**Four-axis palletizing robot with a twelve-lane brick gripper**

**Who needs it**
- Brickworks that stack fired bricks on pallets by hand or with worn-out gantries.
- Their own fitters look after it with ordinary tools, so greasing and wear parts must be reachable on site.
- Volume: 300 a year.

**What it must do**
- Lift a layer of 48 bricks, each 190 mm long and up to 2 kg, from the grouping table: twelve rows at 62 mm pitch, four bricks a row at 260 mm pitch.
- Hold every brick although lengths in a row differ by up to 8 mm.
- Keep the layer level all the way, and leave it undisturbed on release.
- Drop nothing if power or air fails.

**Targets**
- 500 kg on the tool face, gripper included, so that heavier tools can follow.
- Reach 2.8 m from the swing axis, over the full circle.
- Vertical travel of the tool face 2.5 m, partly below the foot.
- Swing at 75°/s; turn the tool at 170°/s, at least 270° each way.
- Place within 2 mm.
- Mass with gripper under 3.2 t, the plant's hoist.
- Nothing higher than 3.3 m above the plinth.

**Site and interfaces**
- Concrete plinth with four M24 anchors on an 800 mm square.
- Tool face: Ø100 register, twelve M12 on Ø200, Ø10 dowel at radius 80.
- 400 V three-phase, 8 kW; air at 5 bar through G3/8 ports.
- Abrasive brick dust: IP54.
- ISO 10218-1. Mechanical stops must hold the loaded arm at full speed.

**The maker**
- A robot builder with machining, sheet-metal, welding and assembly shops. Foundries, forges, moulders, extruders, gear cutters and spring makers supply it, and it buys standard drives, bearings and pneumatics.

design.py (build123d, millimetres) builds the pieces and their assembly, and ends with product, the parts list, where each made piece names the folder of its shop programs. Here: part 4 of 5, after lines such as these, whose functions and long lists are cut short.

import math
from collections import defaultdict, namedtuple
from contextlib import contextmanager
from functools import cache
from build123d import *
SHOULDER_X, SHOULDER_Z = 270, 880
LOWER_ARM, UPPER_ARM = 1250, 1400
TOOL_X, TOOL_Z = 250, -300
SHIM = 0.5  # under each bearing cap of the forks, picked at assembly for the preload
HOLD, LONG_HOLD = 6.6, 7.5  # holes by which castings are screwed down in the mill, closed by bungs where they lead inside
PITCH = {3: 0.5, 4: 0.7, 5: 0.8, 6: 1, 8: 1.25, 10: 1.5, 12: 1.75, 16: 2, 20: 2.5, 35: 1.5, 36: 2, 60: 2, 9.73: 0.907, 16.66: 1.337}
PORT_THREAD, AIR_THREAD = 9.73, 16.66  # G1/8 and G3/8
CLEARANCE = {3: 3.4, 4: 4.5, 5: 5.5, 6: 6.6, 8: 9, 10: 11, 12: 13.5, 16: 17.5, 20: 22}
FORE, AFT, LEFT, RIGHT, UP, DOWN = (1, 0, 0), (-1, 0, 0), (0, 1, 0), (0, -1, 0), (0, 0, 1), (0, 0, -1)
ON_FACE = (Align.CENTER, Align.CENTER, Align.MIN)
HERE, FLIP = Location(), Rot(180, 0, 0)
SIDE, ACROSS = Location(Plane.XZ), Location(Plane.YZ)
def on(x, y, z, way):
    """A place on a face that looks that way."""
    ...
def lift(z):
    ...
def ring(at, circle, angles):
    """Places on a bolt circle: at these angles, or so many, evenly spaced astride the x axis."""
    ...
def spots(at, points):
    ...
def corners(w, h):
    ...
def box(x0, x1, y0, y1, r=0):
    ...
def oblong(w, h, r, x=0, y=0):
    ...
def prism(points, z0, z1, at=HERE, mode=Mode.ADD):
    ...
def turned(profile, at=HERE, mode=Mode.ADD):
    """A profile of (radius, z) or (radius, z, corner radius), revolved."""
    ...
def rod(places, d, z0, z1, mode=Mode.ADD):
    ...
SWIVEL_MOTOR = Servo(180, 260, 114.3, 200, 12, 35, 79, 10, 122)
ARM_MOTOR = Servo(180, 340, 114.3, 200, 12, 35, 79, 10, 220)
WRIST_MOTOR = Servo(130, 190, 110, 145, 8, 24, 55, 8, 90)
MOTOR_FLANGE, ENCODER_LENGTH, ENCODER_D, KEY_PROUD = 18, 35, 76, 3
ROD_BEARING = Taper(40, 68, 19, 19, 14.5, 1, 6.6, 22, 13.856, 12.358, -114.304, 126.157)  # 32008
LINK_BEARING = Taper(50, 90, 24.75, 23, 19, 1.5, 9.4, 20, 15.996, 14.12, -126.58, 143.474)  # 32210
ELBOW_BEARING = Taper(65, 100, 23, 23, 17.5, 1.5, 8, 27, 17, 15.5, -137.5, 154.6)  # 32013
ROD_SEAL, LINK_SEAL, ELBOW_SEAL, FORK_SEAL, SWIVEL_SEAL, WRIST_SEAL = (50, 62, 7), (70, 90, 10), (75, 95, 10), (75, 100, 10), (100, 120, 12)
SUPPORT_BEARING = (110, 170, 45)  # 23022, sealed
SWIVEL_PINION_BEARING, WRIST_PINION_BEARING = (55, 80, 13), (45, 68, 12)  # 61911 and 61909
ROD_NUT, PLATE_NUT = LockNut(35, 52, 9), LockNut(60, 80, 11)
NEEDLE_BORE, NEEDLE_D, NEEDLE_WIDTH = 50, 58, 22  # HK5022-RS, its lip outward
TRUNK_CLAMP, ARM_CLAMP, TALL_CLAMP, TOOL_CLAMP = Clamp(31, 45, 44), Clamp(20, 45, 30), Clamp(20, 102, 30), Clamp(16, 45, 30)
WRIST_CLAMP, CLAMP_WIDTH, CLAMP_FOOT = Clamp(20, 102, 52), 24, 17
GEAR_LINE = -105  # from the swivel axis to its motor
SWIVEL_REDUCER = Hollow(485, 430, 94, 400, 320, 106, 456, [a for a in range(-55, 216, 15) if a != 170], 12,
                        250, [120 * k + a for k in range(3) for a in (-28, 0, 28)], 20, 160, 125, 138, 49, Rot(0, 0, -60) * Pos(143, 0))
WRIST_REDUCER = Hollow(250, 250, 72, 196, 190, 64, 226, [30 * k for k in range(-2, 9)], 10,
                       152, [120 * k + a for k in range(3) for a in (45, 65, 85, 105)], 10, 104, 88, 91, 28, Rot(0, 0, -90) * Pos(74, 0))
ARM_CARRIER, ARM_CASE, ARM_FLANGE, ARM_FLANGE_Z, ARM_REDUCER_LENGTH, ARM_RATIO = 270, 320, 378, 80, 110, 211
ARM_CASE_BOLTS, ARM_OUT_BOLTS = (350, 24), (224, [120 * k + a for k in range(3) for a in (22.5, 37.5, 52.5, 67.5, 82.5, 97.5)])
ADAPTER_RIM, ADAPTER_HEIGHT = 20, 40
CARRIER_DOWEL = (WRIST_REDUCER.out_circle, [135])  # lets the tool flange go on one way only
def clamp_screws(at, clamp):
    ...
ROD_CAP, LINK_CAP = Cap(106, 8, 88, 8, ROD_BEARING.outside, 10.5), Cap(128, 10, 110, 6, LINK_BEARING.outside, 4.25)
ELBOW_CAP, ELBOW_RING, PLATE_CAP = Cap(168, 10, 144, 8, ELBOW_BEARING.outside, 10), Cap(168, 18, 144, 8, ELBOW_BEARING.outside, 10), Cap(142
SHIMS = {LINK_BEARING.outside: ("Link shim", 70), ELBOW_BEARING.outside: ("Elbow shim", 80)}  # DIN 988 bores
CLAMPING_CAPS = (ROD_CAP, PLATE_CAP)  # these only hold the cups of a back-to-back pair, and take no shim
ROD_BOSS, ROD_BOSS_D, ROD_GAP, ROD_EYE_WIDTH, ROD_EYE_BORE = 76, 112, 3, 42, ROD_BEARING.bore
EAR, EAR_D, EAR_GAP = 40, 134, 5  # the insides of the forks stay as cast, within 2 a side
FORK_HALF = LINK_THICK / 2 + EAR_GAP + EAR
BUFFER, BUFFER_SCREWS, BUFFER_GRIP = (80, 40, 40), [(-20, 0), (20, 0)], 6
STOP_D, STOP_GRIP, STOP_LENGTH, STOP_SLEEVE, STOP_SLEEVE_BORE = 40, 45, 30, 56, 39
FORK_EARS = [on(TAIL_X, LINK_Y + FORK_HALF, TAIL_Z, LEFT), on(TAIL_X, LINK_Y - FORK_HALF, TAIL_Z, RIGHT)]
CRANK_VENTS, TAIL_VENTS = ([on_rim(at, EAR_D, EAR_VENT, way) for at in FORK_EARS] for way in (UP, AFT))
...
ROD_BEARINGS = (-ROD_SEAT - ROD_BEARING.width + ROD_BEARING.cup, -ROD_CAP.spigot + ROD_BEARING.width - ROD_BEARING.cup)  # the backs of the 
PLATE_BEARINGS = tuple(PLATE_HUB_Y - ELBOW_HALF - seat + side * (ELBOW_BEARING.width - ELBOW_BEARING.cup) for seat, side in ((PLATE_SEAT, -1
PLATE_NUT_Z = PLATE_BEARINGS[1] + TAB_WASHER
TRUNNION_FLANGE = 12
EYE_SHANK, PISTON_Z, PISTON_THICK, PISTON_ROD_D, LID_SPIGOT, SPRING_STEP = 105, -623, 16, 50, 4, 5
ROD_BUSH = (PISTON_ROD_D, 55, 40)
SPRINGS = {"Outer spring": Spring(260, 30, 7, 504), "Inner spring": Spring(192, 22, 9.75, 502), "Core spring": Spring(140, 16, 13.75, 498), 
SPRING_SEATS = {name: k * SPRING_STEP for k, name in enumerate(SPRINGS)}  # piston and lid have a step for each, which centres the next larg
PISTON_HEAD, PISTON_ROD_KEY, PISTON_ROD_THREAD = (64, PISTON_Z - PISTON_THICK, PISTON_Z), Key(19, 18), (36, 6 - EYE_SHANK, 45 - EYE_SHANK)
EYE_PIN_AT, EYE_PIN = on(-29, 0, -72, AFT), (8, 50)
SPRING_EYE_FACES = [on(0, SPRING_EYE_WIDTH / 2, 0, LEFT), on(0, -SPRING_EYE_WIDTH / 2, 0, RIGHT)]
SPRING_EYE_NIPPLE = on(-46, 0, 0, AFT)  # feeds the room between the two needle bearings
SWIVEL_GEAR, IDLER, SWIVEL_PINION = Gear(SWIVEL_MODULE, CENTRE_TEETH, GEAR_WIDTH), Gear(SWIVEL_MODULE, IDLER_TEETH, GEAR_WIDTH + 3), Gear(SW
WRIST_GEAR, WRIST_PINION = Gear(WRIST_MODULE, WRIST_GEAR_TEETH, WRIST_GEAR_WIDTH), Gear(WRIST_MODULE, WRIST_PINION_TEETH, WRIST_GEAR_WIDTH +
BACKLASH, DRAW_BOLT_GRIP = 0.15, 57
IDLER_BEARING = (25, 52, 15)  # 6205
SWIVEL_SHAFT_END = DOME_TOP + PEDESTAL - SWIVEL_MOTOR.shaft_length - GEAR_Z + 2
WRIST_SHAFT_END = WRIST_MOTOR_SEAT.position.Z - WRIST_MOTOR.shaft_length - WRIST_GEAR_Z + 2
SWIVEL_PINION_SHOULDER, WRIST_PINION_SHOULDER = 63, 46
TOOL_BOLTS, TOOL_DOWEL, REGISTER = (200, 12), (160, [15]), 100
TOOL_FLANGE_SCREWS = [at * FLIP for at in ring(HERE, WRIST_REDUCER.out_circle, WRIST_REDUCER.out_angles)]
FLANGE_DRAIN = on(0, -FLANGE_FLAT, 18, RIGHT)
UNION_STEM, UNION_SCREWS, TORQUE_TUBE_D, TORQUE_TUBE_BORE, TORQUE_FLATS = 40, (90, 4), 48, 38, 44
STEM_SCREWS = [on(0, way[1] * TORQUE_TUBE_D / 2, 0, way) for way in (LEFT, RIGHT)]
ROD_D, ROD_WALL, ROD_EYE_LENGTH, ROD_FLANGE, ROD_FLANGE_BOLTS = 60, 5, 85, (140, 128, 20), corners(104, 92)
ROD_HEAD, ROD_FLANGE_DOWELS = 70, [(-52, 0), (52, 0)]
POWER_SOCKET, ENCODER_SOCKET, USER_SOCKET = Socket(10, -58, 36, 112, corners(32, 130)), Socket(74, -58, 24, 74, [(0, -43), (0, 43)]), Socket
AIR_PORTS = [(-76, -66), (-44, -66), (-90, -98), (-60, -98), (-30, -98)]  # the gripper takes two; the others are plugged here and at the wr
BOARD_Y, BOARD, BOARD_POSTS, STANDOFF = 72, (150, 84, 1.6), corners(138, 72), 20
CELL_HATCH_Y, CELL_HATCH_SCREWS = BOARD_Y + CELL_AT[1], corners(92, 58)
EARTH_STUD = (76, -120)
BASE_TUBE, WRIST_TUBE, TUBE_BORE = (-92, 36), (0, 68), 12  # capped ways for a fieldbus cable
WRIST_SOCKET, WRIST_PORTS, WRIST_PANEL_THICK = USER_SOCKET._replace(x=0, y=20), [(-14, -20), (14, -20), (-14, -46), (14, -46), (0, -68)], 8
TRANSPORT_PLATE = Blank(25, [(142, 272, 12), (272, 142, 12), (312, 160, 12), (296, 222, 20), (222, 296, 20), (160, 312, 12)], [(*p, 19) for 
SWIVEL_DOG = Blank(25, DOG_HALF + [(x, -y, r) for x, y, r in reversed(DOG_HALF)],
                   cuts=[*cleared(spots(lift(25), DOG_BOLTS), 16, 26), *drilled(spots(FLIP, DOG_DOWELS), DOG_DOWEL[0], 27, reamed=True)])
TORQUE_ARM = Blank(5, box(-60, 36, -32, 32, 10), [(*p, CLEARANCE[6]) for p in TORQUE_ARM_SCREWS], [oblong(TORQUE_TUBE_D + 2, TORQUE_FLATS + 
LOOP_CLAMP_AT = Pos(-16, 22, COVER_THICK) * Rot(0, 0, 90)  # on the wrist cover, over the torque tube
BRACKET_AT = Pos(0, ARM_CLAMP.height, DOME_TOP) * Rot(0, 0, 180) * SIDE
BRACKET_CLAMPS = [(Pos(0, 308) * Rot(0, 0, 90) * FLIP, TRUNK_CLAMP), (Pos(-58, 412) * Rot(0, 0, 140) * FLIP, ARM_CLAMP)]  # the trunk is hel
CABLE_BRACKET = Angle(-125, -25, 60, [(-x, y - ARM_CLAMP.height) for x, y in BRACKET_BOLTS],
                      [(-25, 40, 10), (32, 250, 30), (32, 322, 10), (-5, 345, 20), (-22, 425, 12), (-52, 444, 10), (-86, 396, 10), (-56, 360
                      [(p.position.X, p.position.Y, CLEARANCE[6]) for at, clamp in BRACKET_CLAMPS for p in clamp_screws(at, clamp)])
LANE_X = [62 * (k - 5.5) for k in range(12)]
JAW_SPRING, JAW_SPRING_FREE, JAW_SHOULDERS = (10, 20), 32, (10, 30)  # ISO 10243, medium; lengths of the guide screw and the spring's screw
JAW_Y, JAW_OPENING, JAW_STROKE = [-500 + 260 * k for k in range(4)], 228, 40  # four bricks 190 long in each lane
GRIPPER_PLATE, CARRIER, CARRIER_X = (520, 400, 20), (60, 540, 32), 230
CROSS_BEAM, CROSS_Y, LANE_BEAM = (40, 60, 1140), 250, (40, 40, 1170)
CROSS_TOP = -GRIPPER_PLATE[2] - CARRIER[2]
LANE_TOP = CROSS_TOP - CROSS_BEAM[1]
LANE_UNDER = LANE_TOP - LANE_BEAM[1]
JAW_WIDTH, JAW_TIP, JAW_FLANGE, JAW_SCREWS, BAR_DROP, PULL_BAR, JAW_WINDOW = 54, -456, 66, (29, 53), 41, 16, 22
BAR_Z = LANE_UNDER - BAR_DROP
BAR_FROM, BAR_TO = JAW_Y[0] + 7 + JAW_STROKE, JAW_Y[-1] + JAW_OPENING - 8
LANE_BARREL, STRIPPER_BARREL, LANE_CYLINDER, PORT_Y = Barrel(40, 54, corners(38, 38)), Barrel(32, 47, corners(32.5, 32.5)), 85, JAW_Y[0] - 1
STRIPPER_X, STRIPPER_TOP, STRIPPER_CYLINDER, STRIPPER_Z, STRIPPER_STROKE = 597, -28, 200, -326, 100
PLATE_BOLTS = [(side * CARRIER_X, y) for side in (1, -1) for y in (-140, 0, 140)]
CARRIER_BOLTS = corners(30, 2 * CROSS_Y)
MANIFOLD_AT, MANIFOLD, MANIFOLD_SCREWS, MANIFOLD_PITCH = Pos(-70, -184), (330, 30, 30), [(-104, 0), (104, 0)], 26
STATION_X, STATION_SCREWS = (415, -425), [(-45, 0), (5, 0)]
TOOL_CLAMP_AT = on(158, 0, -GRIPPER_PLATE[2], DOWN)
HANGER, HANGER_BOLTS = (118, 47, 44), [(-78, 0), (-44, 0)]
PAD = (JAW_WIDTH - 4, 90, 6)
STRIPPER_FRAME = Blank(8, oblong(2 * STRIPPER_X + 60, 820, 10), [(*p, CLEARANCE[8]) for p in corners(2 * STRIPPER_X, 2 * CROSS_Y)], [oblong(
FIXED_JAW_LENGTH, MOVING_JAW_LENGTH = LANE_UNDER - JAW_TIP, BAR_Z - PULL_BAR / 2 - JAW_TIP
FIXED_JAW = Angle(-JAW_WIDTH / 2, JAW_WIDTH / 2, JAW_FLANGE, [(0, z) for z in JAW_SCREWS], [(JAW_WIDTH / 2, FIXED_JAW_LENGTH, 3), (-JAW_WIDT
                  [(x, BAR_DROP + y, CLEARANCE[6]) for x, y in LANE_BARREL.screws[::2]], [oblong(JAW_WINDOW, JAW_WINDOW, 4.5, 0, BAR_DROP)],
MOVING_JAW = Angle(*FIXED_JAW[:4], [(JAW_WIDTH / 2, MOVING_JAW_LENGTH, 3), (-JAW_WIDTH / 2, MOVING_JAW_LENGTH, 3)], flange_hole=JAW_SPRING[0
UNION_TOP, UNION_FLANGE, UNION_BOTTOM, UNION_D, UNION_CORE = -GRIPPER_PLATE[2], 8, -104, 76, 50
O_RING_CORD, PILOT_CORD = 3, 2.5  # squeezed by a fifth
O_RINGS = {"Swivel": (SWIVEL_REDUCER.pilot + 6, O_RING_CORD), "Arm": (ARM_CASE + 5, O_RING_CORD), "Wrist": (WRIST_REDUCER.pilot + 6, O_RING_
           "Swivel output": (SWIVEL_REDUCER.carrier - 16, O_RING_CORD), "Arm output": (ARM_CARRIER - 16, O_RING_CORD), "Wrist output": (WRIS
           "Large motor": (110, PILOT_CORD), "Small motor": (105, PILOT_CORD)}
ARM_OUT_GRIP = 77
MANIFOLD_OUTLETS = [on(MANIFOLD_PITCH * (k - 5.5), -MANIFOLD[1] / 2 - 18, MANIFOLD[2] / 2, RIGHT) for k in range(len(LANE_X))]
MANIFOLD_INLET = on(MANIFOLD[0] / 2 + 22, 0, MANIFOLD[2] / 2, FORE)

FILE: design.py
STATION_INLET, STATION_SOCKET = on(50, 38, 20, LEFT), on(-20, 58, 60, LEFT)
LANE_OUTLETS, STRIPPER_OUTLETS = [on(-88, 0, 22, AFT)], [on(x, 38, z, LEFT) for z in (29, 11) for x in (-60, 20, -14, -32)]


def make_manifold():
    with BuildPart() as block:
        Box(*MANIFOLD, align=ON_FACE)
        rod(MANIFOLD_OUTLETS, 12, -18, 0)
        rod(MANIFOLD_INLET, 16, -22, 0)
        rod(spots(HERE, MANIFOLD_SCREWS), CLEARANCE[6], 0, MANIFOLD[2], Mode.SUBTRACT)
    return block.part


def make_valve_block(outlets):
    with BuildPart() as block:
        prism(box(-70, 72, -20, 20, 3), 0, 40)
        prism(oblong(42, 40, 6, 50), 40, 80)  # regulator
        rod([STATION_INLET, *outlets], 13, -18, 0)
        rod(spots(HERE, STATION_SCREWS), CLEARANCE[6], 0, 40, Mode.SUBTRACT)
    return block.part


def make_valve_coil():
    with BuildPart() as coil:
        prism(oblong(30, 36, 3, -20), 40, 82)
        rod(STATION_SOCKET, 15, -40, 0)
    return coil.part


def make_regulator_knob():
    with BuildPart() as knob:
        turned([(0, 80), (17, 80), (15, 114, 4), (0, 114)], Pos(50, 0))
    return knob.part


def make_gauge():
    with BuildPart() as gauge:
        turned([(0, 0), (7, 0), (7, 6), (22, 6, 2), (22, 28), (20, 28), (20, 26), (0, 26)], on(50, -20, 58, RIGHT))
    return gauge.part


# ================================================================ order of assembly: where each copy goes, on which body, and from which side
# Screws go in with threadlocker, or with thread sealant where they reach grease; gear case, panels and covers go on liquid gasket
places, bodies, joins, order, screw_sizes = defaultdict(list), defaultdict(list), [], [[]], set()
FRAMES = {"base": BASE, "turret": TURRET, "lower arm": LOWER, "crank": CRANK, "upper arm": UPPER, "triangular plate": ELBOW, "wrist": WRIST, "tool": TOOL}


def point(at):
    return [round(v, 4) for v in at.position]


def heading(at, way=UP):
    return [round(v, 7) for v in (at * Pos(way)).position - at.position]


def copy_of(piece, body, at):
    places[piece].append(at)
    name = f"{piece}-{len(places[piece])}"
    if body:
        bodies[body].append(name)
    return name


def fit(piece, body, at, travel=60, way=UP, press=None, join="press"):
    """One step: a piece, or several of a kind, comes in from its own side `way`."""
    several = at if isinstance(at, list) else [at]
    each = lambda value: value if isinstance(value, list) else [value] * len(several)
    names = [copy_of(piece, on_body, place) for on_body, place in zip(each(body), several)]
    order[-1].append({"put": names, "from": heading(several[0], way), "travel": travel})
    joins.extend([name, other, join] for name, other in zip(names, each(press)) if other)
    return names if isinstance(at, list) else names[0]


def fit_unit(parts, at, travel=60, way=UP):
    """One step: the parts of a bought unit, {piece: body}."""
    names = [copy_of(piece, body, at) for piece, body in parts.items()]
    order[-1].append({"put": names, "from": heading(at, way), "travel": travel})
    return names


def screws(thread, length, body, at, travel=None):
    screw_sizes.add((thread, length))
    return fit(f"Screw M{thread}x{length}", body, at, travel or length + 2)


def brought_from(at, way, travel):
    """The last step's straight move follows one from this side."""
    step = order[-1][-1]
    step["path"] = [[v * length for v in along] for along, length in ((step.pop("from"), step.pop("travel")), (heading(at, way), travel))]


def dowels(body, at, piece):
    fit("Dowel", body, [place * lift(-10) for place in at], 15, press=piece)


@contextmanager
def group(name, at, travel, way=UP):
    """Built on the bench, then fitted as one."""
    order.append([])
    yield
    inside = order.pop()
    first = next(step for step in inside if "put" in step)
    first.pop("from", None)
    first.pop("travel", None)
    order[-1] += [{"group": name, "steps": inside}, {"put": ["@" + name], "from": heading(at, way), "travel": travel}]


def fit_bearing(kind, at, way, housing, shaft, travel=90, tight="cone"):
    """housing and shaft: (copy, body). One ring is tight; the other slides, to take the preload."""
    cup, cone = fit_unit({f"{kind} bearing cup": housing[1], f"{kind} bearing cone": shaft[1]}, at, travel, way)
    joins.append([cone, shaft[0], "press"] if tight == "cone" else [cup, housing[0], "press"])


def fit_pair(kind, bearing, spacers, backs, at, housing, shaft):
    """Two taper roller bearings, back to back."""
    fit_bearing(kind, at * lift(backs[0] + bearing.width) * FLIP, DOWN, housing, shaft, 100, "cup")
    fit(f"{spacers} spacer", shaft[1], at, 80)
    fit(f"{spacers} cup spacer", housing[1], at, 80)
    fit_bearing(kind, at * lift(backs[1] - bearing.width), UP, housing, shaft, 50, "cup")


def fit_cap(piece, cap, body, at):
    travel, sunk = (150, cap.thread + 1) if cap == ELBOW_RING else (40, 0)
    if cap not in CLAMPING_CAPS:
        fit(SHIMS[cap.seat][0], body, at * lift(-cap.spigot), travel)
    fit(piece, body, at, travel)
    screws(cap.thread, 25 if cap.d > 140 else 20, body, ring(at * lift(cap.thick - sunk), cap.circle, 4))
    fit("Grease nipple", body, LOWER * ELBOW_NIPPLE if cap == ELBOW_RING else at * lift(cap.thick), 8)


def fit_ear(at, housing, shaft):
    fit("Link seal", housing[1], at * lift(-EAR), press=housing[0])
    fit_bearing("Link", at * lift(-LINK_CAP.spigot) * FLIP, DOWN, housing, shaft, 35)


def fit_vents(body, at):
    for place in at:
        fit("Relief valve", body, FRAMES[body] * place, 8)


def fit_earth(body, at):
    fit("Earth screw", body, FRAMES[body] * at, 10)


def fit_blanking_cap(body, at):
    fit("Blanking cap", body, at, 12)
    screws(4, 8, body, spots(at * lift(4), SOCKET_SCREWS))


def fit_link_pivot(fork, link):
    """Each cone is pressed on against the pin's other end, so the caps go on last."""
    frame = FRAMES[fork[1]]
    pin = fit("Link pin", "drive link", frame * FORK_EARS[0] * lift(-FORK_HALF), 135, press=link)
    for ear in FORK_EARS:
        fit("Link spacer", "drive link", frame * ear, 45)
        fit_ear(frame * ear, fork, (pin, "drive link"))
    for ear in FORK_EARS:
        fit_cap("Link cap", LINK_CAP, fork[1], frame * ear)


def fit_rod_pivot(at, housing, rod_body):
    at = FRAMES[housing[1]] * at
    fit("Rod seal", housing[1], at * lift(1 - ROD_BOSS), 80, press=housing[0])
    fit("Rod collar", rod_body, at, 85)
    fit_pair("Rod", ROD_BEARING, "Rod", ROD_BEARINGS, at, housing, (None, rod_body))
    fit("Rod pin", rod_body, at, 135)
    fit("Lock nut", rod_body, at * lift(ROD_NUT_Z) * FLIP, 15)
    fit_cap("Rod cap", ROD_CAP, housing[1], at)


def fit_motor(kind, motor, body, rotor, at, gear, gear_at, clock=0, shoulder=None):
    """The gear, with its bearing against its shoulder, is drawn onto the keyed shaft first."""
    fit("Small motor O-ring" if motor == WRIST_MOTOR else "Large motor O-ring", body, at * lift(-5), 20)
    with group(rotor, at, 240):
        pinion = fit(gear, rotor, at * Rot(0, 0, clock) * lift(gear_at))
        if shoulder:
            inner, _ = fit_unit({f"{gear} bearing inner": rotor, f"{gear} bearing outer": body}, at * lift(gear_at + shoulder), 170)
            joins.append([inner, pinion, "press"])
        fit_unit({f"{kind} motor {part}": body for part in ("stator", "brake", "encoder", "plugs")}, at, 80).append(copy_of(f"{kind} motor rotor", rotor, at * Rot(0, 0, clock)))
        screws(8, 70, rotor, [at * lift(-motor.shaft_length - DRAW_BOLT_GRIP) * FLIP])
    screws(motor.thread, 35, body, ring(at * lift(MOTOR_FLANGE), motor.circle, 4))


def fit_cover(piece, size, body, at, clamp=None, clamp_at=FLIP):
    if clamp:
        with group(f"{piece} {len(places[piece]) + 1}".lower(), at, clamp[1].height + 30):
            fit(piece, body, at)
            fit(clamp[0], body, at * clamp_at)
            screws(6, 16, body, clamp_screws(at * clamp_at * FLIP * lift(COVER_THICK), clamp[1]))
    else:
        fit(piece, body, at, 12)
    screws(6, 12, body, spots(at * lift(COVER_THICK), cover_screws(size)))


def fit_o_ring(piece, body, face, groove=-1, travel=20):
    """The groove lies under the face, or over it."""
    fit(piece, body, face * lift(groove * 0.4 * O_RING_CORD), travel)


def fit_bungs(piece, casting, body, at):
    fit(piece, body, at, 15, press=casting)


def build_base():
    order[-1].append({"put": [copy_of("Floor plate", "base", HERE)]})
    unit, out = SWIVEL_REDUCER, BASE * lift(SWIVEL_OUT_Z)
    with group("base", BASE, 100):
        base = fit("Base", "base", BASE)
        fit_bungs("Bung", base, "base", [BASE * at for at in BASE_HOLDS])
        fit("Swivel sleeve", "base", BASE, press=base)
        fit_o_ring("Swivel output O-ring", "base", out, 1, 200)
        order[-1].append({"put": [copy_of("Swivel reducer carrier", "base", out), copy_of("Swivel reducer case", "turret", TURRET * lift(SWIVEL_OUT_Z)),
                                  copy_of("Swivel reducer input", "swivel input", TURRET * Rot(0, 0, GEAR_LINE) * lift(SWIVEL_OUT_Z))], "from": UP, "travel": 200})
        screws(20, 70, "base", [at * FLIP for at in ring(BASE * lift(DECK_Z), unit.out_circle, unit.out_angles)])
        fit("Trunk clamp", "base", BASE * BASE_CLAMP_AT, 260, AFT)
        screws(6, 30, "base", clamp_screws(BASE * BASE_CLAMP_AT * FLIP * lift(BASE_WALL), TRUNK_CLAMP))
    screws(20, 60, "base", spots(BASE * lift(FOOT_THICK), FOOT_BOLTS))
    for turn in (0, 90):
        at = BASE * Rot(0, 0, turn) * lift(FOOT_THICK)
        fit("Transport plate", "base", at, 40)
        screws(16, 45, "base", spots(at * lift(TRANSPORT_PLATE.thick), TRANSPORT_BOLTS))
    fit("Grease plug", "base", BASE * BASE_DRAIN, 20)
    fit_earth("base", BASE_EARTH)
    for at in LEVER_STOPS:
        fit("Lever pad", "base", BASE * at, 10)
        screws(6, 16, "base", [BASE * at * lift(BUFFER_GRIP)], 42)
    fit("Stop lever", "stop lever", BASE * LEVER_AT * lift(0.1), 35)
    fit("Lever screw", "base", BASE * LEVER_AT * lift(-LEVER_SUNK))


def build_swivel():
    unit, line = SWIVEL_REDUCER, TURRET * Rot(0, 0, GEAR_LINE)
    fit("Swivel gear", "swivel input", line * lift(GEAR_Z), 80)
    screws(8, 35, "swivel input", ring(line * lift(GEAR_Z + SWIVEL_GEAR.width - 9), unit.hub_circle, 6))
    fit_o_ring("Swivel O-ring", "turret", TURRET * lift(TURRET_Z))
    idler_at, case = line * Pos(IDLER_R, 0, GEAR_Z), TURRET * GEAR_CASE_AT
    with group("turret", TURRET, 120):  # dowels and idler shaft are pressed in on the bench, not through the reducer's bearings
        turret = fit("Turret", "turret", TURRET)
        fit("Swivel seal", "turret", TURRET * lift(CHAMBER_TOP + SWIVEL_SEAL[2] + 1) * FLIP, 90, press=turret)
        dowels("turret", spots(case, GEAR_CASE_DOWELS), turret)
        shaft = fit("Idler shaft", "turret", idler_at, 90, press=turret)
    screws(12, 55, "turret", [TURRET * at for at in SWIVEL_BOLTS])
    with group("idler", idler_at, 90):
        idler = fit("Idler", "idler", idler_at)
        for z in (IDLER_BEARING[2], 0):
            outer, inner = fit_unit({"Idler bearing outer": "idler", "Idler bearing inner": "turret"}, idler_at * lift(z), 40, DOWN)
            joins.extend([[outer, idler, "press"], [inner, shaft, "press"]])
    fit("Idler spacer", "turret", idler_at)
    fit("Gear case", "turret", case, 30)
    brought_from(case, FORE, 350)
    screws(8, 35, "turret", spots(case * lift(GEAR_LID + 2), GEAR_CASE_BOLTS), PEDESTAL + 20)
    fit_motor("Swivel", SWIVEL_MOTOR, "turret", "swivel rotor", case * SWIVEL_MOTOR_SEAT, "Swivel pinion", -SWIVEL_MOTOR.shaft_length - SWIVEL_SHAFT_END, shoulder=SWIVEL_PINION_SHOULDER)
    fit("Grease nipple", "turret", TURRET * TURRET_NIPPLE, 20)
    fit_vents("turret", [TURRET_VENT])
    for at in BUFFER_SEATS:
        fit("Stop buffer", "turret", TURRET * at, 20)
        screws(6, 16, "turret", spots(TURRET * at * lift(BUFFER_GRIP), BUFFER_SCREWS), 52)
    with group("cable bracket", TURRET, 60):
        fit("Cable bracket", "turret", TURRET * BRACKET_AT)
        for piece, (at, clamp) in zip(("Trunk clamp", "Arm clamp"), BRACKET_CLAMPS):
            fit(piece, "turret", TURRET * BRACKET_AT * at)
            screws(6, 20, "turret", clamp_screws(TURRET * BRACKET_AT * at * FLIP * lift(CABLE_BRACKET.thick), clamp))
    screws(8, 16, "turret", spots(TURRET * lift(DOME_TOP + CABLE_BRACKET.thick), BRACKET_BOLTS))
    fit("Swivel dog", "turret", TURRET * DOG_AT, 30)
    dog_top = TURRET * DOG_AT * lift(SWIVEL_DOG.thick)
    screws(16, 80, "turret", spots(dog_top, DOG_BOLTS))
    fit("Nut M16", "turret", spots(TURRET * lift(DOG_UNDER) * FLIP, DOG_BOLTS), 22)
    fit("Dog dowel", "turret", spots(dog_top * lift(-DOG_DOWEL[1]), DOG_DOWELS), 65, press=turret)
    fit("Eye bolt", "turret", [TURRET * at for at in EYE_BOLTS], 30)


def build_shoulder():
    with group("lower arm and crank", SHOULDER * Rot(0, 50, 0), 700):
        crank = fit("Crank", "crank", CRANK)
        dowels("crank", spots(CRANK * WEIGHT_SEAT, WEIGHT_DOWELS), crank)
        with group("counterweight", CRANK, 120, AFT):
            weight = fit("Counterweight", "crank", CRANK)
            fit_bungs("Weight bung", weight, "crank", [CRANK * at for at in WEIGHT_HOLDS])
            order[-1].append({"put": [copy_of("Weight fill", "crank", CRANK)], "in_place": "poured"})
            joins.append(["Weight fill-1", weight, "glue"])
        screws(20, 70, "crank", [CRANK * at for at in WEIGHT_BOLT_HEADS])
        fit("Grease plug", "crank", CRANK * CRANK_DRAIN, 20)
        stops = [CRANK * at for at in FOLD_STOPS]
        fit("Stop sleeve", "crank", stops, 35, press=fit("Stop pin", "crank", stops, 80, DOWN, crank))
        fit_vents("crank", CRANK_VENTS)
        inner, _ = fit_unit({"Support bearing inner": "crank", "Support bearing outer": "lower arm"}, CRANK * SUPPORT_SHOULDER)
        joins.append([inner, crank, "press"])
        with group("lower arm", LOWER, 80, LEFT):
            arm = fit("Lower arm", "lower arm", LOWER)
            fit("Grease plug", "lower arm", LOWER * LOWER_ARM_DRAIN, 20)
            fit_vents("lower arm", [ELBOW_VENT])
            fit_earth("lower arm", LOWER_ARM_EARTH)
            with group("spring eye", PISTON, 150, DOWN):
                eye = fit("Spring eye", "piston", PISTON)
                for at in SPRING_EYE_FACES:
                    fit("Needle bearing", "piston", PISTON * at * lift(-NEEDLE_WIDTH - 1), 35, press=eye)
                fit("Grease nipple", "piston", PISTON * SPRING_EYE_NIPPLE, 8)
            fit("Spring pin", "lower arm", LOWER * SPRING_PIN_AT, 150, press=arm)
    for at, axis, link, turn, clock in zip(ARM_REDUCERS, ("shoulder", "elbow"), ("lower arm", "crank"), (180, -90), (-90, 0)):  # the left nipple is turned out of the lower rod's way
        case, out = TURRET * at, FRAMES[link] * Pos(-SHOULDER_X, 0, -SHOULDER_Z) * at
        fit_o_ring("Arm output O-ring", link, out, 1, 160)
        order[-1].append({"put": [copy_of("Arm reducer case", "turret", case), copy_of("Arm reducer carrier", link, out)], "from": heading(case), "travel": 160})
        screws(16, 100, link, ring(out * lift(ARM_OUT_GRIP), *ARM_OUT_BOLTS))
        adapter = case * lift(ARM_REDUCER_LENGTH) * Rot(0, 0, turn)
        fit_o_ring("Arm O-ring", "turret", adapter)
        fit("Motor adapter", "turret", adapter)
        screws(12, 70, "turret", ring(adapter * lift(ADAPTER_RIM), *ARM_CASE_BOLTS))
        fit("Grease nipple", "turret", adapter * ADAPTER_NIPPLE, 20)
        fit_motor("Arm", ARM_MOTOR, "turret", axis + " rotor", adapter * lift(ADAPTER_HEIGHT) * Rot(0, 0, clock), "Arm reducer input", -ARM_REDUCER_LENGTH - ADAPTER_HEIGHT)


def build_balancer():
    with group("balancer", BALANCER, 600, DOWN):
        can = fit("Balancer can", "balancer", BALANCER)
        for at, holds in zip(CAN_SEATS, CAN_HOLDS):
            fit_bungs("Bung", can, "balancer", [BALANCER * hold * lift(-2) for hold in holds])
            fit("Needle bearing", "balancer", BALANCER * at * lift(-NEEDLE_WIDTH), 35, press=can)
        with group("piston", PISTON, 540):
            fit("Piston rod", "piston", PISTON)
            fit("Piston", "piston", PISTON, 600)
        for name, seat in SPRING_SEATS.items():
            fit(name, "balancer", PISTON * lift(PISTON_Z + seat), 580)
        mouth = BALANCER * lift(CAN_MOUTH)
        with group("balancer lid", mouth, 130):  # closed under a press
            lid = fit("Balancer lid", "balancer", mouth)
            fit("Rod bush", "balancer", mouth * lift(CAN_LID - ROD_BUSH[2]), press=lid)
        screws(6, 35, "balancer", ring(mouth * lift(CAN_LID), *CAN_BOLTS))
    for at in TRUNNIONS:
        fit("Trunnion", "turret", TURRET * at, 80)
        screws(8, 25, "turret", ring(TURRET * at * lift(TRUNNION_FLANGE), TRUNNION_CIRCLE, 4))
        fit("Grease nipple", "turret", TURRET * at * lift(TRUNNION_FLANGE), 8)
    fit("Eye pin", "piston", PISTON * EYE_PIN_AT * lift(-4), press="Spring eye-1")
    back = BALANCER * lift(CAN_BACK) * FLIP
    fit("Can plug", "balancer", back, 20)
    screws(6, 12, "balancer", ring(back * lift(COVER_THICK), *CAN_PLUG_BOLTS))


def build_upper_arm():
    with group("upper arm", LOWER, 300):
        casing = fit("Elbow casing", "upper arm", UPPER)
        dowels("upper arm", spots(UPPER * ARM_JOINT, ARM_JOINT_DOWELS), casing)
        fit_bungs("Bung", fit("Forearm", "upper arm", UPPER, 40, FORE), "upper arm", [UPPER * at for at in FOREARM_HOLDS])
        screws(12, 40, "upper arm", spots(UPPER * ARM_JOINT * lift(FOREARM_FLANGE), ARM_JOINT_BOLTS))
        brought_from(UPPER, LEFT, 250)
        fit_blanking_cap("upper arm", UPPER * CASING_CAP_AT)
        fit_vents("upper arm", TAIL_VENTS)
        for at in (CASING_EARTH, FOREARM_EARTH):
            fit_earth("upper arm", at)
        fit_cover("Casing hatch", CASING_HATCH, "upper arm", UPPER * CASING_HATCH_AT)
    shaft = fit("Elbow shaft", "upper arm", LOWER * ELBOW_EARS[0], 340, press=casing)
    fit("Elbow collar", "upper arm", LOWER * ELBOW_EARS[1], 80)
    for ear, cap, size in zip(ELBOW_EARS, ("Elbow ring", "Elbow cap"), (ELBOW_RING, ELBOW_CAP)):
        at = LOWER * ear
        fit("Fork seal", "lower arm", at * lift(-60), 200, press="Lower arm-1")
        fit_bearing("Elbow", at * lift(-size.spigot) * FLIP, DOWN, ("Lower arm-1", "lower arm"), (shaft, "upper arm"), 170)
        fit_cap(cap, size, "lower arm", at)
    fit_vents("lower arm", [ELBOW_EARS[0] * RING_VENT])
    link = fit("Drive link", "drive link", LINK * SIDE, 200, (-1, 0.2, 0))
    fit_link_pivot(("Crank-1", "crank"), link)
    fit_link_pivot((casing, "upper arm"), link)


WRIST_FACE = WRIST * WRIST_PANEL_AT * lift(WRIST_PANEL_THICK)
WRIST_SOCKET_AT = WRIST_FACE * Pos(*WRIST_SOCKET[:2])


def build_wrist():
    unit, axis = WRIST_REDUCER, WRIST * Pos(TOOL_X, 0)
    line = axis * Rot(0, 0, -90)
    with group("wrist", WRIST, 200, FORE):
        housing = fit("Wrist housing", "wrist", WRIST)
        fit_bungs("Bung", housing, "wrist", [WRIST * at for at in WRIST_HOLDS])
        fit("Wrist seal", "wrist", axis * lift(WRIST_CHAMBER_TOP + WRIST_SEAL[2] + 1) * FLIP, press=housing)
        with group("wrist reducer", axis, 60, DOWN):
            order[-1].append({"put": [copy_of("Wrist reducer case", "wrist", axis * lift(WRIST_OUT_Z)), copy_of("Wrist reducer carrier", "tool", TOOL * lift(FLANGE_THICK)),
                                      copy_of("Wrist reducer input", "wrist input", line * lift(WRIST_OUT_Z))]})
            fit("Wrist gear", "wrist input", line * lift(WRIST_GEAR_Z))
            screws(6, 25, "wrist input", ring(line * lift(WRIST_GEAR_Z + WRIST_GEAR.width - 7), unit.hub_circle, 6))
            fit_o_ring("Wrist O-ring", "wrist", axis * lift(WRIST_UNDER_Z))
        screws(10, 70, "wrist", [at * FLIP for at in ring(axis * lift(WRIST_OUT_Z + 22), unit.case_circle, unit.case_angles)])
        with group("tool flange", TOOL, 200, DOWN):
            flange = fit("Tool flange", "tool", TOOL)
            fit("Wrist sleeve", "tool", TOOL, 30, press=flange)
            dowels("tool", ring(TOOL * lift(FLANGE_THICK), *CARRIER_DOWEL), flange)
            fit("Grease plug", "tool", TOOL * FLANGE_DRAIN, 20)
            fit_o_ring("Wrist output O-ring", "tool", TOOL * lift(FLANGE_THICK), 1, 160)
        screws(10, 35, "tool", [TOOL * at * lift(-11) for at in TOOL_FLANGE_SCREWS])
        fit("Torque arm", "wrist", WRIST * TORQUE_ARM_AT, 540)
        screws(6, 16, "wrist", spots(WRIST * TORQUE_ARM_AT * lift(TORQUE_ARM.thick), TORQUE_ARM_SCREWS))
        fit_cover("Wrist cover", WRIST_COVER, "wrist", WRIST * WRIST_COVER_AT, ("Tool clamp", TOOL_CLAMP), LOOP_CLAMP_AT)
        fit_cover("Wrist hatch", WRIST_HATCH, "wrist", WRIST * WRIST_HATCH_AT)
        screws(6, 12, "wrist", [WRIST * at for at in WRIST_FRONT_SCREWS])
        screws(6, 12, "wrist", [WRIST * at for at in WRIST_SIDE_SCREWS])
        fit("Grease plug", "wrist", WRIST * WRIST_PLUG * lift(-1), 20)
        fit_vents("wrist", WRIST_VENTS)
        fit("Wrist clamp", "wrist", WRIST * WRIST_CLAMP_AT)
        screws(6, 30, "wrist", clamp_screws(WRIST * WRIST_CLAMP_AT * lift(CLAMP_FOOT), WRIST_CLAMP))
        fit("Grease nipple", "wrist", WRIST * WRIST_NIPPLE, 20)
        fit_motor("Wrist", WRIST_MOTOR, "wrist", "wrist rotor", WRIST * WRIST_MOTOR_SEAT, "Wrist pinion", -WRIST_MOTOR.shaft_length - WRIST_SHAFT_END, 270, WRIST_PINION_SHOULDER)
    for ear in WRIST_EARS:
        stub = fit("Wrist stub", "upper arm", WRIST * ear, 120, press="Forearm-1")
        fit_ear(WRIST * ear, (housing, "wrist"), (stub, "upper arm"))
        fit_cap("Link cap", LINK_CAP, "wrist", WRIST * ear)

def build_levelling():
    at, shaft = LOWER * ELBOW_EARS[0], ("Elbow shaft-1", "upper arm")
    fit("Elbow spacer", "upper arm", at, 140)
    fit("Elbow seal", "lower arm", at * lift(ELBOW_RING.thick - 1) * FLIP, 120, DOWN, press="Elbow ring-1")
    plate = fit("Triangular plate", "triangular plate", ELBOW, 120, LEFT), "triangular plate"
    fit("Elbow seal", plate[1], at * lift(PLATE_BEARINGS[0] - 13), 110, press=plate[0])
    fit_pair("Elbow", ELBOW_BEARING, "Plate", PLATE_BEARINGS, at, plate, shaft)
    fit("Tab washer", "upper arm", at * lift(PLATE_BEARINGS[1]), 20)
    fit("Plate nut", "upper arm", at * lift(PLATE_NUT_Z), 20)
    fit_cap("Plate cap", PLATE_CAP, plate[1], ELBOW * PLATE_HUB_AT)
    fit_vents(plate[1], PLATE_VENTS)
    with group("lower rod", LOWER_ROD, 150, AFT):  # MIG welded
        tube = fit("Lower tube", "lower rod", LOWER_ROD * lift(ROD_EYE_LENGTH))
        for end in (LOWER_ROD, LOWER_ROD * lift(LOWER_ARM) * FLIP):
            fit("Rod eye", "lower rod", end, 40, DOWN, tube, "weld")
        fit("Rod wrap", "lower rod", LOWER_ROD * lift(135), 400, DOWN, tube, "glue")
    fit_rod_pivot(TURRET_ROD_BOSS, ("Turret-1", "turret"), "lower rod")
    fit_rod_pivot(PLATE_REAR_BOSS, plate, "lower rod")
    with group("upper rod", UPPER_ROD, 150, AFT):
        for k, end in enumerate((UPPER_ROD, UPPER_ROD * lift(UPPER_ARM) * FLIP)):
            with group(f"upper rod half {k + 1}", end, 40, DOWN):  # MIG welded
                tube = fit("Upper tube", "upper rod", end * lift(ROD_EYE_LENGTH))
                fit("Rod eye", "upper rod", end, 40, DOWN, tube, "weld")
                fit("Rod flange", "upper rod", end * lift(UPPER_ARM / 2 - ROD_FLANGE[2]), 40, UP, tube, "weld")
                if k == 0:
                    dowels("upper rod", spots(end * lift(UPPER_ARM / 2), ROD_FLANGE_DOWELS), "Rod flange-1")
        fit("Rod wrap", "upper rod", UPPER_ROD * lift(105), 400, DOWN, "Upper tube-1", "glue")
        middle = UPPER_ROD * lift(UPPER_ARM / 2)
        screws(12, 55, "upper rod", spots(middle * FLIP * lift(ROD_FLANGE[2]), ROD_FLANGE_BOLTS))
        fit("Nut M12", "upper rod", spots(middle * lift(ROD_FLANGE[2]), ROD_FLANGE_BOLTS), 20)
    fit_rod_pivot(PLATE_FRONT_BOSS, plate, "upper rod")
    fit_rod_pivot(WRIST_ROD_BOSS, ("Wrist housing-1", "wrist"), "upper rod")
    order[-1].append({"put": [copy_of("Pivot wrap", plate[1], ELBOW * PLATE_FRONT_BOSS)], "in_place": "wound"})
    joins.append(["Pivot wrap-1", plate[0], "glue"])


def close_wrist():
    """The panel goes on once the arm's harness is in and plugged into its back."""
    with group("wrist panel", WRIST_FACE, 30):
        fit("Wrist panel", "wrist", WRIST * WRIST_PANEL_AT)
        fit("User socket", "wrist", WRIST_SOCKET_AT, 30)
        screws(4, 8, "wrist", spots(WRIST_SOCKET_AT * lift(4), SOCKET_SCREWS))
        fit_blanking_cap("wrist", WRIST_FACE * Pos(*WRIST_TUBE))
        fit("Air bulkhead", "wrist", spots(WRIST_FACE, WRIST_PORTS[:2]), 50)
        fit("Port plug", "wrist", spots(WRIST_FACE, WRIST_PORTS[2:]), 40)
    brought_from(WRIST, UP, 450)
    screws(6, 16, "wrist", spots(WRIST_FACE, cover_screws(WRIST_PANEL)), 80)
    brought_from(WRIST, UP, 450)
    fit("User plug", "wrist", WRIST_SOCKET_AT, 15, press="User socket-1")


PANEL = BASE * PANEL_AT
BOARD_AT = PANEL * Pos(0, BOARD_Y, -STANDOFF) * Rot(0, 180, 0)


def build_covers():
    for at in LOWER_COVERS:
        fit_cover("Arm cover", ARM_COVER, "lower arm", LOWER * at, ("Arm clamp", ARM_CLAMP))
    fit_cover("Casing cover", CASING_COVER, "upper arm", UPPER * CASING_COVER_AT, ("Tall clamp", TALL_CLAMP))
    fit_cover("Arm cover", ARM_COVER, "upper arm", UPPER * FOREARM_COVER_AT, ("Arm clamp", ARM_CLAMP))
    face = PANEL * lift(PANEL_THICK)
    with group("connector panel", PANEL, 60):
        fit("Connector panel", "base", PANEL)
        for piece, socket in (("Power socket", POWER_SOCKET), ("Encoder socket", ENCODER_SOCKET), ("User socket", USER_SOCKET)):
            fit(piece, "base", face * Pos(socket.x, socket.y), 30)
            screws(4, 8, "base", spots(face * Pos(socket.x, socket.y, 4), socket.screws))
        fit_blanking_cap("base", face * Pos(*BASE_TUBE))
        fit("Air bulkhead", "base", spots(face, AIR_PORTS[:2]), 30)
        fit("Bulkhead nut", "base", [at * FLIP for at in spots(PANEL, AIR_PORTS[:2])], 25)
        fit("Port plug", "base", spots(face, AIR_PORTS[2:]), 15)
        fit("Standoff", "base", spots(BOARD_AT * lift(-STANDOFF), BOARD_POSTS), 10)
        fit("Backup board", "base", BOARD_AT, 20)
        screws(3, 6, "base", spots(BOARD_AT * lift(BOARD[2]), BOARD_POSTS))
        fit("Earth screw", "base", PANEL * Pos(*EARTH_STUD) * FLIP, 10)
    screws(6, 12, "base", spots(face, PANEL_SCREWS))
    fit("Cell hatch", "base", face * Pos(0, CELL_HATCH_Y), 12)
    screws(4, 8, "base", spots(face * Pos(0, CELL_HATCH_Y, COVER_THICK), CELL_HATCH_SCREWS))


UNION = WRIST * Pos(TOOL_X, 0, TOOL_Z)
LANES = [f"lane {k + 1}" for k in range(len(LANE_X))]
LANE_ELBOWS = [TOOL * Pos(x, PORT_Y, BAR_Z + LANE_BARREL.square / 2) for x in LANE_X]
STATIONS = [TOOL * Pos(x, -CROSS_Y, CROSS_TOP) for x in STATION_X]
HANGERS = [TOOL * Pos(x, y, CROSS_TOP) * Rot(0, 0, 0 if x > 0 else 180) for x, y in corners(2 * STRIPPER_X, 2 * CROSS_Y)]
STRIPPERS = [at * lift(STRIPPER_TOP - CROSS_TOP - STRIPPER_CYLINDER) * FLIP for at in HANGERS]


def build_gripper():
    def lanes(y, z, way=UP):
        return [TOOL * on(x, y, z, way) for x in LANE_X]

    under = TOOL * lift(-GRIPPER_PLATE[2])
    with group("gripper plate", TOOL, 200, DOWN):
        plate = fit("Gripper plate", "tool", under)
        fit("Centring ring", "tool", TOOL, 20, press=plate)
        dowels("tool", ring(TOOL, *TOOL_DOWEL), plate)
        with group("rotary union", TOOL, 220, DOWN):
            order[-1].append({"put": [copy_of("Rotary union housing", "tool", TOOL), copy_of("Rotary union core", "wrist", UNION)]})
            fit("Torque tube", "wrist", UNION, 30)
            for at in STEM_SCREWS:
                screws(4, 10, "wrist", [UNION * at])
        screws(6, 16, "tool", ring(TOOL * lift(UNION_TOP - UNION_FLANGE) * FLIP, *UNION_SCREWS))
        fit("Tool clamp", "tool", TOOL * TOOL_CLAMP_AT)
        screws(6, 35, "tool", clamp_screws(TOOL * TOOL_CLAMP_AT * FLIP * lift(GRIPPER_PLATE[2]), TOOL_CLAMP))
        fit("Manifold", "tool", TOOL * MANIFOLD_AT)
        screws(6, 45, "tool", spots(TOOL * MANIFOLD_AT * lift(MANIFOLD[2]), MANIFOLD_SCREWS))
    screws(12, 35, "tool", ring(under * FLIP, *TOOL_BOLTS))
    with group("gripper", TOOL, 120, DOWN):
        fit("Carrier", "tool", TOOL * Pos(CARRIER_X, 0, CROSS_TOP + CARRIER[2] / 2))
        fit("Cross beam", "tool", [TOOL * Pos(0, side * CROSS_Y, CROSS_TOP - CROSS_BEAM[1] / 2) for side in (-1, 1)], 40, DOWN)
        fit("Carrier", "tool", TOOL * Pos(-CARRIER_X, 0, CROSS_TOP + CARRIER[2] / 2))
        screws(8, 50, "tool", [at for side in (1, -1) for at in spots(under * Pos(side * CARRIER_X, 0), CARRIER_BOLTS)])
        beams = fit("Lane beam", "tool", lanes(0, LANE_TOP - LANE_BEAM[1] / 2), 40, DOWN)
        screws(8, 55, "tool", lanes(-CROSS_Y, LANE_UNDER, DOWN) + lanes(CROSS_Y, LANE_UNDER, DOWN))
        for way in (RIGHT, LEFT):
            fit("Beam cap", "tool", lanes(way[1] * LANE_BEAM[2] / 2, LANE_TOP - LANE_BEAM[1] / 2, way), 15, press=beams)
        for k, y in enumerate(JAW_Y):
            jaws = fit("Fixed jaw", "tool", lanes(y, LANE_UNDER, LEFT), 30, LEFT)
            screws(8, 20, "tool", [at for screw in JAW_SCREWS for at in lanes(y + screw, LANE_UNDER - FIXED_JAW.thick, DOWN)])
            fit("Jaw pad", "tool", [at * Pos(0, FIXED_JAW_LENGTH - PAD[1] / 2 - 4, FIXED_JAW.thick) for at in lanes(y, LANE_UNDER, LEFT)], 20, UP, jaws, "glue")
            if k == 0:
                for lane, at in zip(LANES, lanes(y, BAR_Z, LEFT)):
                    fit_unit({"Lane cylinder": "tool", "Lane cylinder rod": lane}, at, 150, DOWN)
                screws(6, 16, "tool", [place for at in lanes(y + FIXED_JAW.thick, BAR_Z, LEFT) for place in spots(at, LANE_BARREL.screws[::2])])
            if k % 2:
                fit("Bar guide", "tool", lanes(y + FIXED_JAW.thick, BAR_Z, LEFT), 12, press=jaws, join="snap")
        fit("Pull bar", LANES, lanes(0, BAR_Z), 1100, LEFT)
        for y in JAW_Y:
            hung = [at * Rot(0, 0, 180) for at in lanes(y + JAW_OPENING, BAR_Z - PULL_BAR / 2, RIGHT)]
            jaws = fit("Moving jaw", LANES, hung, 30, LEFT)
            guide, sprung = (lanes(y + JAW_OPENING - screw, BAR_Z - PULL_BAR / 2, DOWN) for screw in JAW_SCREWS)
            fit("Jaw guide screw", LANES, guide, 25)
            fit("Jaw spring", LANES, [at * lift(MOVING_JAW.thick) for at in sprung], 20)
            fit("Jaw spring screw", LANES, sprung, 45)
            fit("Jaw pad", LANES, [at * Pos(0, MOVING_JAW_LENGTH - PAD[1] / 2 - 4, MOVING_JAW.thick) for at in hung], 20, UP, jaws, "glue")
        fit("Lane elbow", "tool", LANE_ELBOWS, 80)
        for hanger, cylinder in zip(HANGERS, STRIPPERS):
            fit("Cylinder hanger", "tool", hanger, 30)
            screws(8, 60, "tool", spots(hanger * lift(HANGER[2]), HANGER_BOLTS))
            fit_unit({"Stripper cylinder": "tool", "Stripper cylinder rod": "stripper"}, cylinder, 60)
            screws(6, 30, "tool", [at * FLIP for at in spots(hanger * lift(HANGER[2]) * FLIP, STRIPPER_BARREL.screws[::2])])
        frame = TOOL * lift(STRIPPER_Z - STRIPPER_FRAME.thick)
        fit("Stripper frame", "stripper", frame, 150, DOWN)
        screws(8, 20, "stripper", spots(frame * FLIP, corners(2 * STRIPPER_X, 2 * CROSS_Y)))
        for block, at in zip(("Lane valve", "Stripper valve"), STATIONS):
            fit_unit({block: "tool", "Valve coil": "tool", "Regulator knob": "tool", "Gauge": "tool"}, at)
            screws(6, 50, "tool", spots(at * lift(40), STATION_SCREWS))
    screws(12, 45, "tool", spots(TOOL, PLATE_BOLTS))


def copies(piece, part):
    return [at * part for at in places[piece]]


# ================================================================ parts list
BLUE, BLACK, ZINC, GROUND = "#1f74bd paint", "black paint", "zinc steel", "ground steel"
MADE = {
    ("ductile iron", BLUE): ["Base", "Turret", "Gear case", "Motor adapter", "Lower arm", "Crank", "Drive link", "Elbow casing", "Forearm", "Triangular plate", "Balancer can", "Spring eye"],
    ("cast iron", BLUE): ["Counterweight"],
    ("aluminium A356", BLUE): ["Wrist housing"],
    ("steel C45", BLUE): ["Rod cap", "Link cap", "Elbow cap", "Plate cap", "Elbow ring", "Balancer lid"],
    ("steel C45", "steel"): ["Link spacer", "Elbow spacer", "Elbow collar", "Plate spacer", "Plate cup spacer", "Rod collar", "Rod spacer", "Rod cup spacer", "Piston", "Idler shaft", "Idler spacer", "Swivel sleeve", "Wrist sleeve"],
    ("steel C45", ZINC): ["Tool flange", "Centring ring", "Torque tube", "Pull bar", "Fixed jaw", "Moving jaw"],
    ("alloy steel 42CrMo4", GROUND): ["Rod pin", "Link pin", "Wrist stub", "Elbow shaft", "Piston rod"],
    ("alloy steel 42CrMo4", "blackened steel"): ["Stop pin"],
    ("case-hardening steel 16MnCr5", GROUND): ["Spring pin", "Swivel gear", "Idler", "Swivel pinion", "Wrist gear", "Wrist pinion"],
    ("case-hardening steel 16MnCr5", BLUE): ["Trunnion"],
    ("spring steel", "blackened steel"): list(SPRINGS),
    ("structural steel S355", BLUE): ["Rod eye", "Lower tube", "Upper tube", "Rod flange"],
    ("alloy steel 42CrMo4", BLUE): ["Swivel dog", "Stop lever"],
    ("mild steel S235", BLUE): ["Connector panel", "Can plug", "Arm cover", "Casing cover", "Casing hatch", "Wrist cover", "Wrist hatch", "Wrist panel", "Cell hatch"],
    ("mild steel S235", "#8d8d88 paint"): ["Floor plate"],
    ("mild steel S235", "#d99a2b paint"): ["Transport plate"],
    ("structural steel S355", "#35322f paint"): ["Stripper frame"],
    ("mild steel S235", ZINC): ["Cable bracket", "Torque arm"],
    ("aluminium 6061-T6", "aluminium"): ["Gripper plate", "Carrier"],
    ("aluminium 6061-T6", "#35322f paint"): ["Cylinder hanger"],
    ("aluminium 6063-T6", "aluminium"): ["Lane beam", "Cross beam"],
    ("rubber NR", "black rubber"): ["Jaw pad"],
    ("PA6", "black plastic"): ["Stop buffer", "Lever pad"],
    ("FR4", "green plastic"): ["Backup board"],
}


def threads(at, d, z0, z1, male=False):
    return [{"male": male, "d": d, "pitch": PITCH[d], "from": point(place * lift(z0)), "to": point(place * lift(z1))} for place in at]


def bought(name, material, finish, grams, thread_list=None):
    return {"bought": name, "material": material, "finish": finish, "grams": grams, **({"threads": thread_list} if thread_list else {})}


def parts_list():
    pieces = {name: {"folder": name.lower().replace(" ", "_"), "material": material, "finish": finish} for (material, finish), names in MADE.items() for name in names}
    pieces["Piston rod"]["threads"] = threads([HERE], *PISTON_ROD_THREAD, True)
    pieces["Spring eye"]["threads"] = threads([HERE], 36, -EYE_SHANK, 50 - EYE_SHANK)
    pieces |= {f"Screw M{d}x{length}": {"bought": f"ISO4762 M{d}x{length}", "finish": "blackened steel"} for d, length in sorted(screw_sizes)}
    for kind, motor, rating, grams in (("Swivel", SWIVEL_MOTOR, "3.7 kW 23.5 N m", 24000), ("Arm", ARM_MOTOR, "7 kW 45 N m", 34000), ("Wrist", WRIST_MOTOR, "1.5 kW 9.5 N m", 10000)):
        name = f"AC servo motor 400 V {rating} at 1500 rpm, 3000 rpm at most, with shaft seal, 24 V brake, absolute encoder and angled plugs"
        for part, material, finish, share in (("stator", "steel", BLACK, 0.55), ("rotor", "steel", "steel", 0.25), ("brake", "steel", BLACK, 0.17), ("encoder", "PBT-GF30", "black plastic", 0.015), ("plugs", "zinc", BLACK, 0.015)):
            pieces[f"{kind} motor {part}"] = bought(name, material, finish, round(grams * share), part == "rotor" and threads([lift(-motor.shaft_length)], 8, 0, 19))
    for kind, unit, size, hub_thread, grams in (("Swivel", SWIVEL_REDUCER, 500, 8, (56000, 44000, 5000)), ("Wrist", WRIST_REDUCER, 100, 6, (11000, 11000, 1900))):
        name = f"hollow cycloidal reducer with main bearings, size {size}, {unit.ratio}:1"
        case_threads = threads(ring(HERE, unit.case_circle, unit.case_angles), unit.case_thread, unit.height, unit.height - 30) if unit.flange > unit.body else None
        pieces[f"{kind} reducer case"] = bought(name, "steel", BLUE, grams[0], case_threads)
        pieces[f"{kind} reducer carrier"] = bought(name, "steel", "steel", grams[1], threads(ring(HERE, unit.out_circle, unit.out_angles), unit.out_thread, 0, 2 * unit.out_thread))
        pieces[f"{kind} reducer input"] = bought(name, "steel", GROUND, grams[2], threads(ring(HERE, unit.hub_circle, 6), hub_thread, unit.hub_top, unit.hub_top - 18))
    name = f"cycloidal reducer with main bearings, size 700, {ARM_RATIO}:1"
    pieces |= {f"Arm reducer {part}": bought(name, "steel", "steel", grams) for part, grams in (("case", 24000), ("carrier", 43000), ("input", 1300))}
    for kind, number, size, grams in (("Rod", 32008, ROD_BEARING, 270), ("Link", 32210, LINK_BEARING, 620), ("Elbow", 32013, ELBOW_BEARING, 630)):
        name = f"taper roller bearing {number}, {size.bore} x {size.outside} x {size.width}"
        pieces |= {f"{kind} bearing {part}": bought(name, "bearing steel 100Cr6", GROUND, round(grams * share)) for part, share in (("cup", 0.33), ("cone", 0.67))}
    for kind, name, size, grams in (("Support", "sealed spherical roller bearing 23022", SUPPORT_BEARING, 3700), ("Swivel pinion", "deep groove ball bearing 61911", SWIVEL_PINION_BEARING, 190),
                                    ("Wrist pinion", "deep groove ball bearing 61909", WRIST_PINION_BEARING, 130)):
        pieces |= {f"{kind} bearing {part}": bought("{}, {} x {} x {}".format(name, *size), "bearing steel 100Cr6", GROUND, round(grams * share)) for part, share in (("inner", 0.45), ("outer", 0.55))}
    for kind, size in (("Rod", ROD_SEAL), ("Link", LINK_SEAL), ("Elbow", ELBOW_SEAL), ("Fork", FORK_SEAL), ("Swivel", SWIVEL_SEAL), ("Wrist", WRIST_SEAL)):
        pieces[f"{kind} seal"] = bought("rotary shaft seal {} x {} x {}, type A, nbr".format(*size), "rubber", "black rubber", round(0.7 * size[0]))
    for seat, (name, bore) in SHIMS.items():
        pieces[name] = bought(f"shim ring {bore} x {seat} x {SHIM}, steel, DIN 988", "steel", "steel", round(0.003 * (seat ** 2 - bore ** 2)))
    for kind, (bore, cord) in O_RINGS.items():
        pieces[f"{kind} O-ring"] = {"bought": f"ORING {bore}x{cord}", "material": "rubber NBR", "finish": "black rubber"}
    for kind, clamp in (("Trunk", TRUNK_CLAMP), ("Arm", ARM_CLAMP), ("Tall", TALL_CLAMP), ("Tool", TOOL_CLAMP), ("Wrist", WRIST_CLAMP)):
        pieces[f"{kind} clamp"] = bought(f"hinged cable clamp {clamp.bore}, {clamp.height} high, screws {clamp.screws} apart", "PA6", "black plastic", clamp.height + 10,
                                         threads(clamp_screws(HERE, clamp), 6, 0, CLAMP_FOOT) if clamp != WRIST_CLAMP else None)
    lane, stripper = f"compact air cylinder {LANE_BARREL.bore} x {JAW_STROKE}, single acting, pulling, with M8 stud", f"air cylinder 32 x {STRIPPER_STROKE}, double acting, with floating joint and two one-way flow control elbows"
    station = "valve unit G1/4: check valve, regulator, gauge, pressure switch and 5/2 solenoid valve 24 V DC 3 W"
    union = "flanged rotary union with slip ring: 2 air passages with push-in fittings for 8 mm tube, 10 bar; 8 rings 2 A with leads"
    return pieces | {
        "Nut M12": {"bought": "ISO7040 M12"},
        "Dowel": {"bought": "ISO2338 10x20"},
        "Nut M16": {"bought": "ISO4032 M16"},
        "Dog dowel": bought("hardened dowel pin ISO 8734 {} x {}, m6, 0.025 oversize".format(*DOG_DOWEL), "steel", GROUND, 230),
        "Eye pin": bought("slotted spring pin ISO 8752 8 x 50, heavy duty, 42.76 kN", "spring steel", "blackened steel", 11),
        "Tab washer": bought("bearing lock washer MB 12, DIN 5406", "steel", "steel", 18),
        "Relief valve": bought("grease relief valve M6, opening at 0.5 bar", "steel", ZINC, 3, threads([HERE], 6, 0, -5.5, True)),
        "Jaw spring": bought(f"die spring ISO 10243 {JAW_SPRING[1]} x {JAW_SPRING[0]}, free length {JAW_SPRING_FREE}, medium, 73 N/mm", "spring steel", "blue paint", 26),
        **{name: bought(f"shoulder screw {JAW_SPRING[0]} x {length}, M8, ISO 7379, 12.9", "steel", "blackened steel", round(14 + 0.6 * length), threads([HERE], 8, 0, -13, True))
           for name, length in zip(("Jaw guide screw", "Jaw spring screw"), JAW_SHOULDERS)},
        "Rotary union housing": bought(union, "aluminium", "aluminium", 700),
        "Rotary union core": bought(union, "stainless steel", "stainless steel", 900, threads(STEM_SCREWS, 4, -4, -12)),
        "Lock nut": bought("bearing lock nut KMK 7, M35x1.5, with locking insert", "steel", "blackened steel", 70, threads([HERE], ROD_NUT.thread, 0, ROD_NUT.thick)),
        "Plate nut": bought("bearing lock nut KM 12, M60x2", "steel", "blackened steel", 170, threads([HERE], PLATE_NUT.thread, 0, PLATE_NUT.thick)),
        "Lever screw": bought("shoulder screw 24 x 30, M20, 12.9", "steel", "blackened steel", 285, threads([HERE], LEVER_THREAD, 0, -27, True)),
        "Stop sleeve": bought(f"urethane buffer sleeve {STOP_SLEEVE_BORE} x {STOP_SLEEVE} x {STOP_LENGTH}, 95 Shore A", "TPU", "black rubber", 27),
        "Blanking cap": bought("flange blanking cap, size 24", "aluminium", "black paint", 45),
        "User plug": bought("round angled plug, size 24, 8 pins 5 A", "aluminium", "aluminium", 65),
        "Eye bolt": bought("eye bolt DIN580 M20, 1200 kg", "steel", ZINC, 440, threads([HERE], 20, 0, -30, True)),
        "Earth screw": bought("earth screw M5 x 8 with captive toothed lock washer", "steel", ZINC, 3, threads([HERE], 5, 0, -7, True)),
        "Grease nipple": bought("grease nipple M6, DIN 71412 A, straight", "steel", ZINC, 3, threads([HERE], 6, 0, -5.5, True)),
        "Idler bearing outer": {"bought": "BEARING 6205"},
        "Idler bearing inner": {"bought": "BEARING 6205"},
        "Needle bearing": bought("drawn cup needle bearing with lip seal HK5022-RS, 50 x 58 x 22", "bearing steel 100Cr6", GROUND, 78),
        "Rod bush": bought("wrapped composite bush 50 x 55 x 40", "phosphor bronze", "bronze", 125),
        "Power socket": bought("heavy-duty panel socket, size 24 B, modular insert, 24 pins 500 V 35 A and two earth terminals", "aluminium", "grey paint", 380),
        "Encoder socket": bought("heavy-duty panel socket, size 16 A, 24 pins 10 A", "aluminium", "grey paint", 160),
        "User socket": bought("round flange socket, size 24, 8 pins 5 A", "aluminium", "aluminium", 70),
        "Air bulkhead": bought("bulkhead air fitting G3/8 for 8 mm tube", "brass", "nickel", 55, threads([HERE], AIR_THREAD, 0, -12, True)),
        "Bulkhead nut": bought("hex lock nut G3/8, 22 across flats, 4.5 high", "brass", "nickel", 8.4, threads([HERE], AIR_THREAD, 0, 4.5)),
        "Port plug": bought("screw plug DIN 908 G3/8", "steel", ZINC, 24, threads([HERE], AIR_THREAD, 0, -12, True)),
        "Grease plug": bought("taper screw plug DIN906 R1/8, steel, hexagon socket 5", "steel", "blackened steel", 4, threads([HERE], PORT_THREAD, 0, -8, True)),
        "Bung": bought(f"tapered rubber bung for a {HOLD} hole", "rubber", BLUE, 0.5),
        "Weight fill": bought("steel shot in casting resin, 5.6 kg a litre", "resin", "dark grey plastic", 144000),
        "Weight bung": bought(f"tapered rubber bung for a {LONG_HOLD} hole", "rubber", BLUE, 0.6),
        "Standoff": bought("male-female hexagon standoff M3 x 20 + 4", "brass", "brass", 4, threads([HERE], 3, 0, -4, True) + threads([HERE], 3, STANDOFF, STANDOFF - 7)),
        "Rod wrap": bought("foam tube 60 x 12, 215 long", "foam", "white plastic", 20),
        "Pivot wrap": bought("self-adhesive foam corner guard 12 thick", "foam", "white plastic", 20),
        "Lane cylinder": bought(lane, "aluminium", "aluminium", 430, threads(spots(HERE, LANE_BARREL.screws[::2]), 6, 0, -14) + threads([on(0, -LANE_BARREL.square / 2, PORT_Y - JAW_Y[0], RIGHT)], PORT_THREAD, 0, -8)),
        "Lane cylinder rod": bought(lane, "stainless steel", "stainless steel", 140, threads([lift(BAR_FROM - JAW_Y[0])], 8, 0, 14, True)),
        "Stripper cylinder": bought(stripper, "aluminium", "aluminium", 720, threads(spots(lift(-STRIPPER_CYLINDER), STRIPPER_BARREL.screws[::2]), 6, 0, 14)),
        "Stripper cylinder rod": bought(stripper, "steel", "blackened steel", 380, threads([lift(STRIPPER_TOP - STRIPPER_CYLINDER - STRIPPER_Z)], 8, 0, -16)),
        "Lane elbow": bought("long push-in elbow G1/8, 6 mm tube", "brass", "nickel", 35, threads([HERE], PORT_THREAD, 0, -6, True)),
        "Beam cap": bought("ribbed profile end cap 40 x 40", "PA6", "#4f86c9 plastic", 9),
        "Bar guide": bought("square plain bearing 16, flanged, clip-in", "acetal (POM)", "black plastic", 7),
        "Manifold": bought("air manifold with 12 push-in fittings for 6 mm tube", "aluminium", "aluminium", 850),
        "Lane valve": bought(station, "aluminium", "aluminium", 650),
        "Stripper valve": bought(station, "aluminium", "aluminium", 680),
        "Valve coil": bought(station, "PA6", "black plastic", 110),
        "Regulator knob": bought(station, "PA6", "black plastic", 25),
        "Gauge": bought(station, "steel", "white paint", 60),
    }


# ================================================================ wiring inside
# The cabinet holds the four servo amplifiers, the brake relays and the contactors that its stop button opens; the cables end at the base panel.
#   400 V three-phase from each amplifier, by the power socket: swivel 11 A on 2.5 mm2, shoulder and elbow 18 A on 6 mm2, flange 5 A on 1.5 mm2; peaks up to 2.5 times as much
#   24 V, 4 A from the brake relays, by the power socket: 1 A to each brake, on a pair beside its motor's leads
#   5 V, 0.6 A and a serial pair for each encoder, by the encoder socket and the backup board; 3.6 V from the board's cell while the cabinet is off
#     the screens go by their drain wires through the board and the socket to the cabinet's earth
#   24 V, 0.3 A from the cabinet's input and output card, by the user sockets on base and wrist and the slip rings of the rotary union: a solenoid and a pressure switch in each valve unit
#   air at 5 bar, by two fittings on each of those panels and the union: one line to the lane valve, one to the stripper valve
#     at rest the lane valve grips and the stripper valve lifts, and their check valves keep the air in, so no brick falls when power or air fails
#   protective earth from the power socket's two earth terminals: to panel and base; to lower arm, elbow casing and forearm; and by the motors' own leads to turret and wrist
VALVES = ("Lane", "Stripper")


def end(piece, by, at, **more):
    return {"on": piece, "by": by, "at": point(at), "out": heading(at), **more}


def earth_ring(k, frame, way):
    at = places["Earth screw"][k - 1]
    return {"on": f"Earth screw-{k}", "by": "ring M5", "at": point(at), "out": heading(frame, way), "row": heading(at)}


def held(piece, k, clamp):
    at = places[piece][k - 1] * lift(clamp.height)
    return {"by": f"{piece}-{k}", "at": point(at), "along": heading(at, FORE)}


def via(frame, *points):
    return [point(frame * Pos(*p)) for p in points]


def hose(d, first, second):
    return {"kind": f"PU hose {d}x{d - 2}", "d": d, "from": first, "to": second}


def valve_leads(valve):
    return [("+24V", "brown", 0.02), (f"{valve.upper()}_VALVE", "white", 0.13), ("0V", "blue", 0.15), (f"{valve.upper()}_PRESSURE", "black", 0.01)]
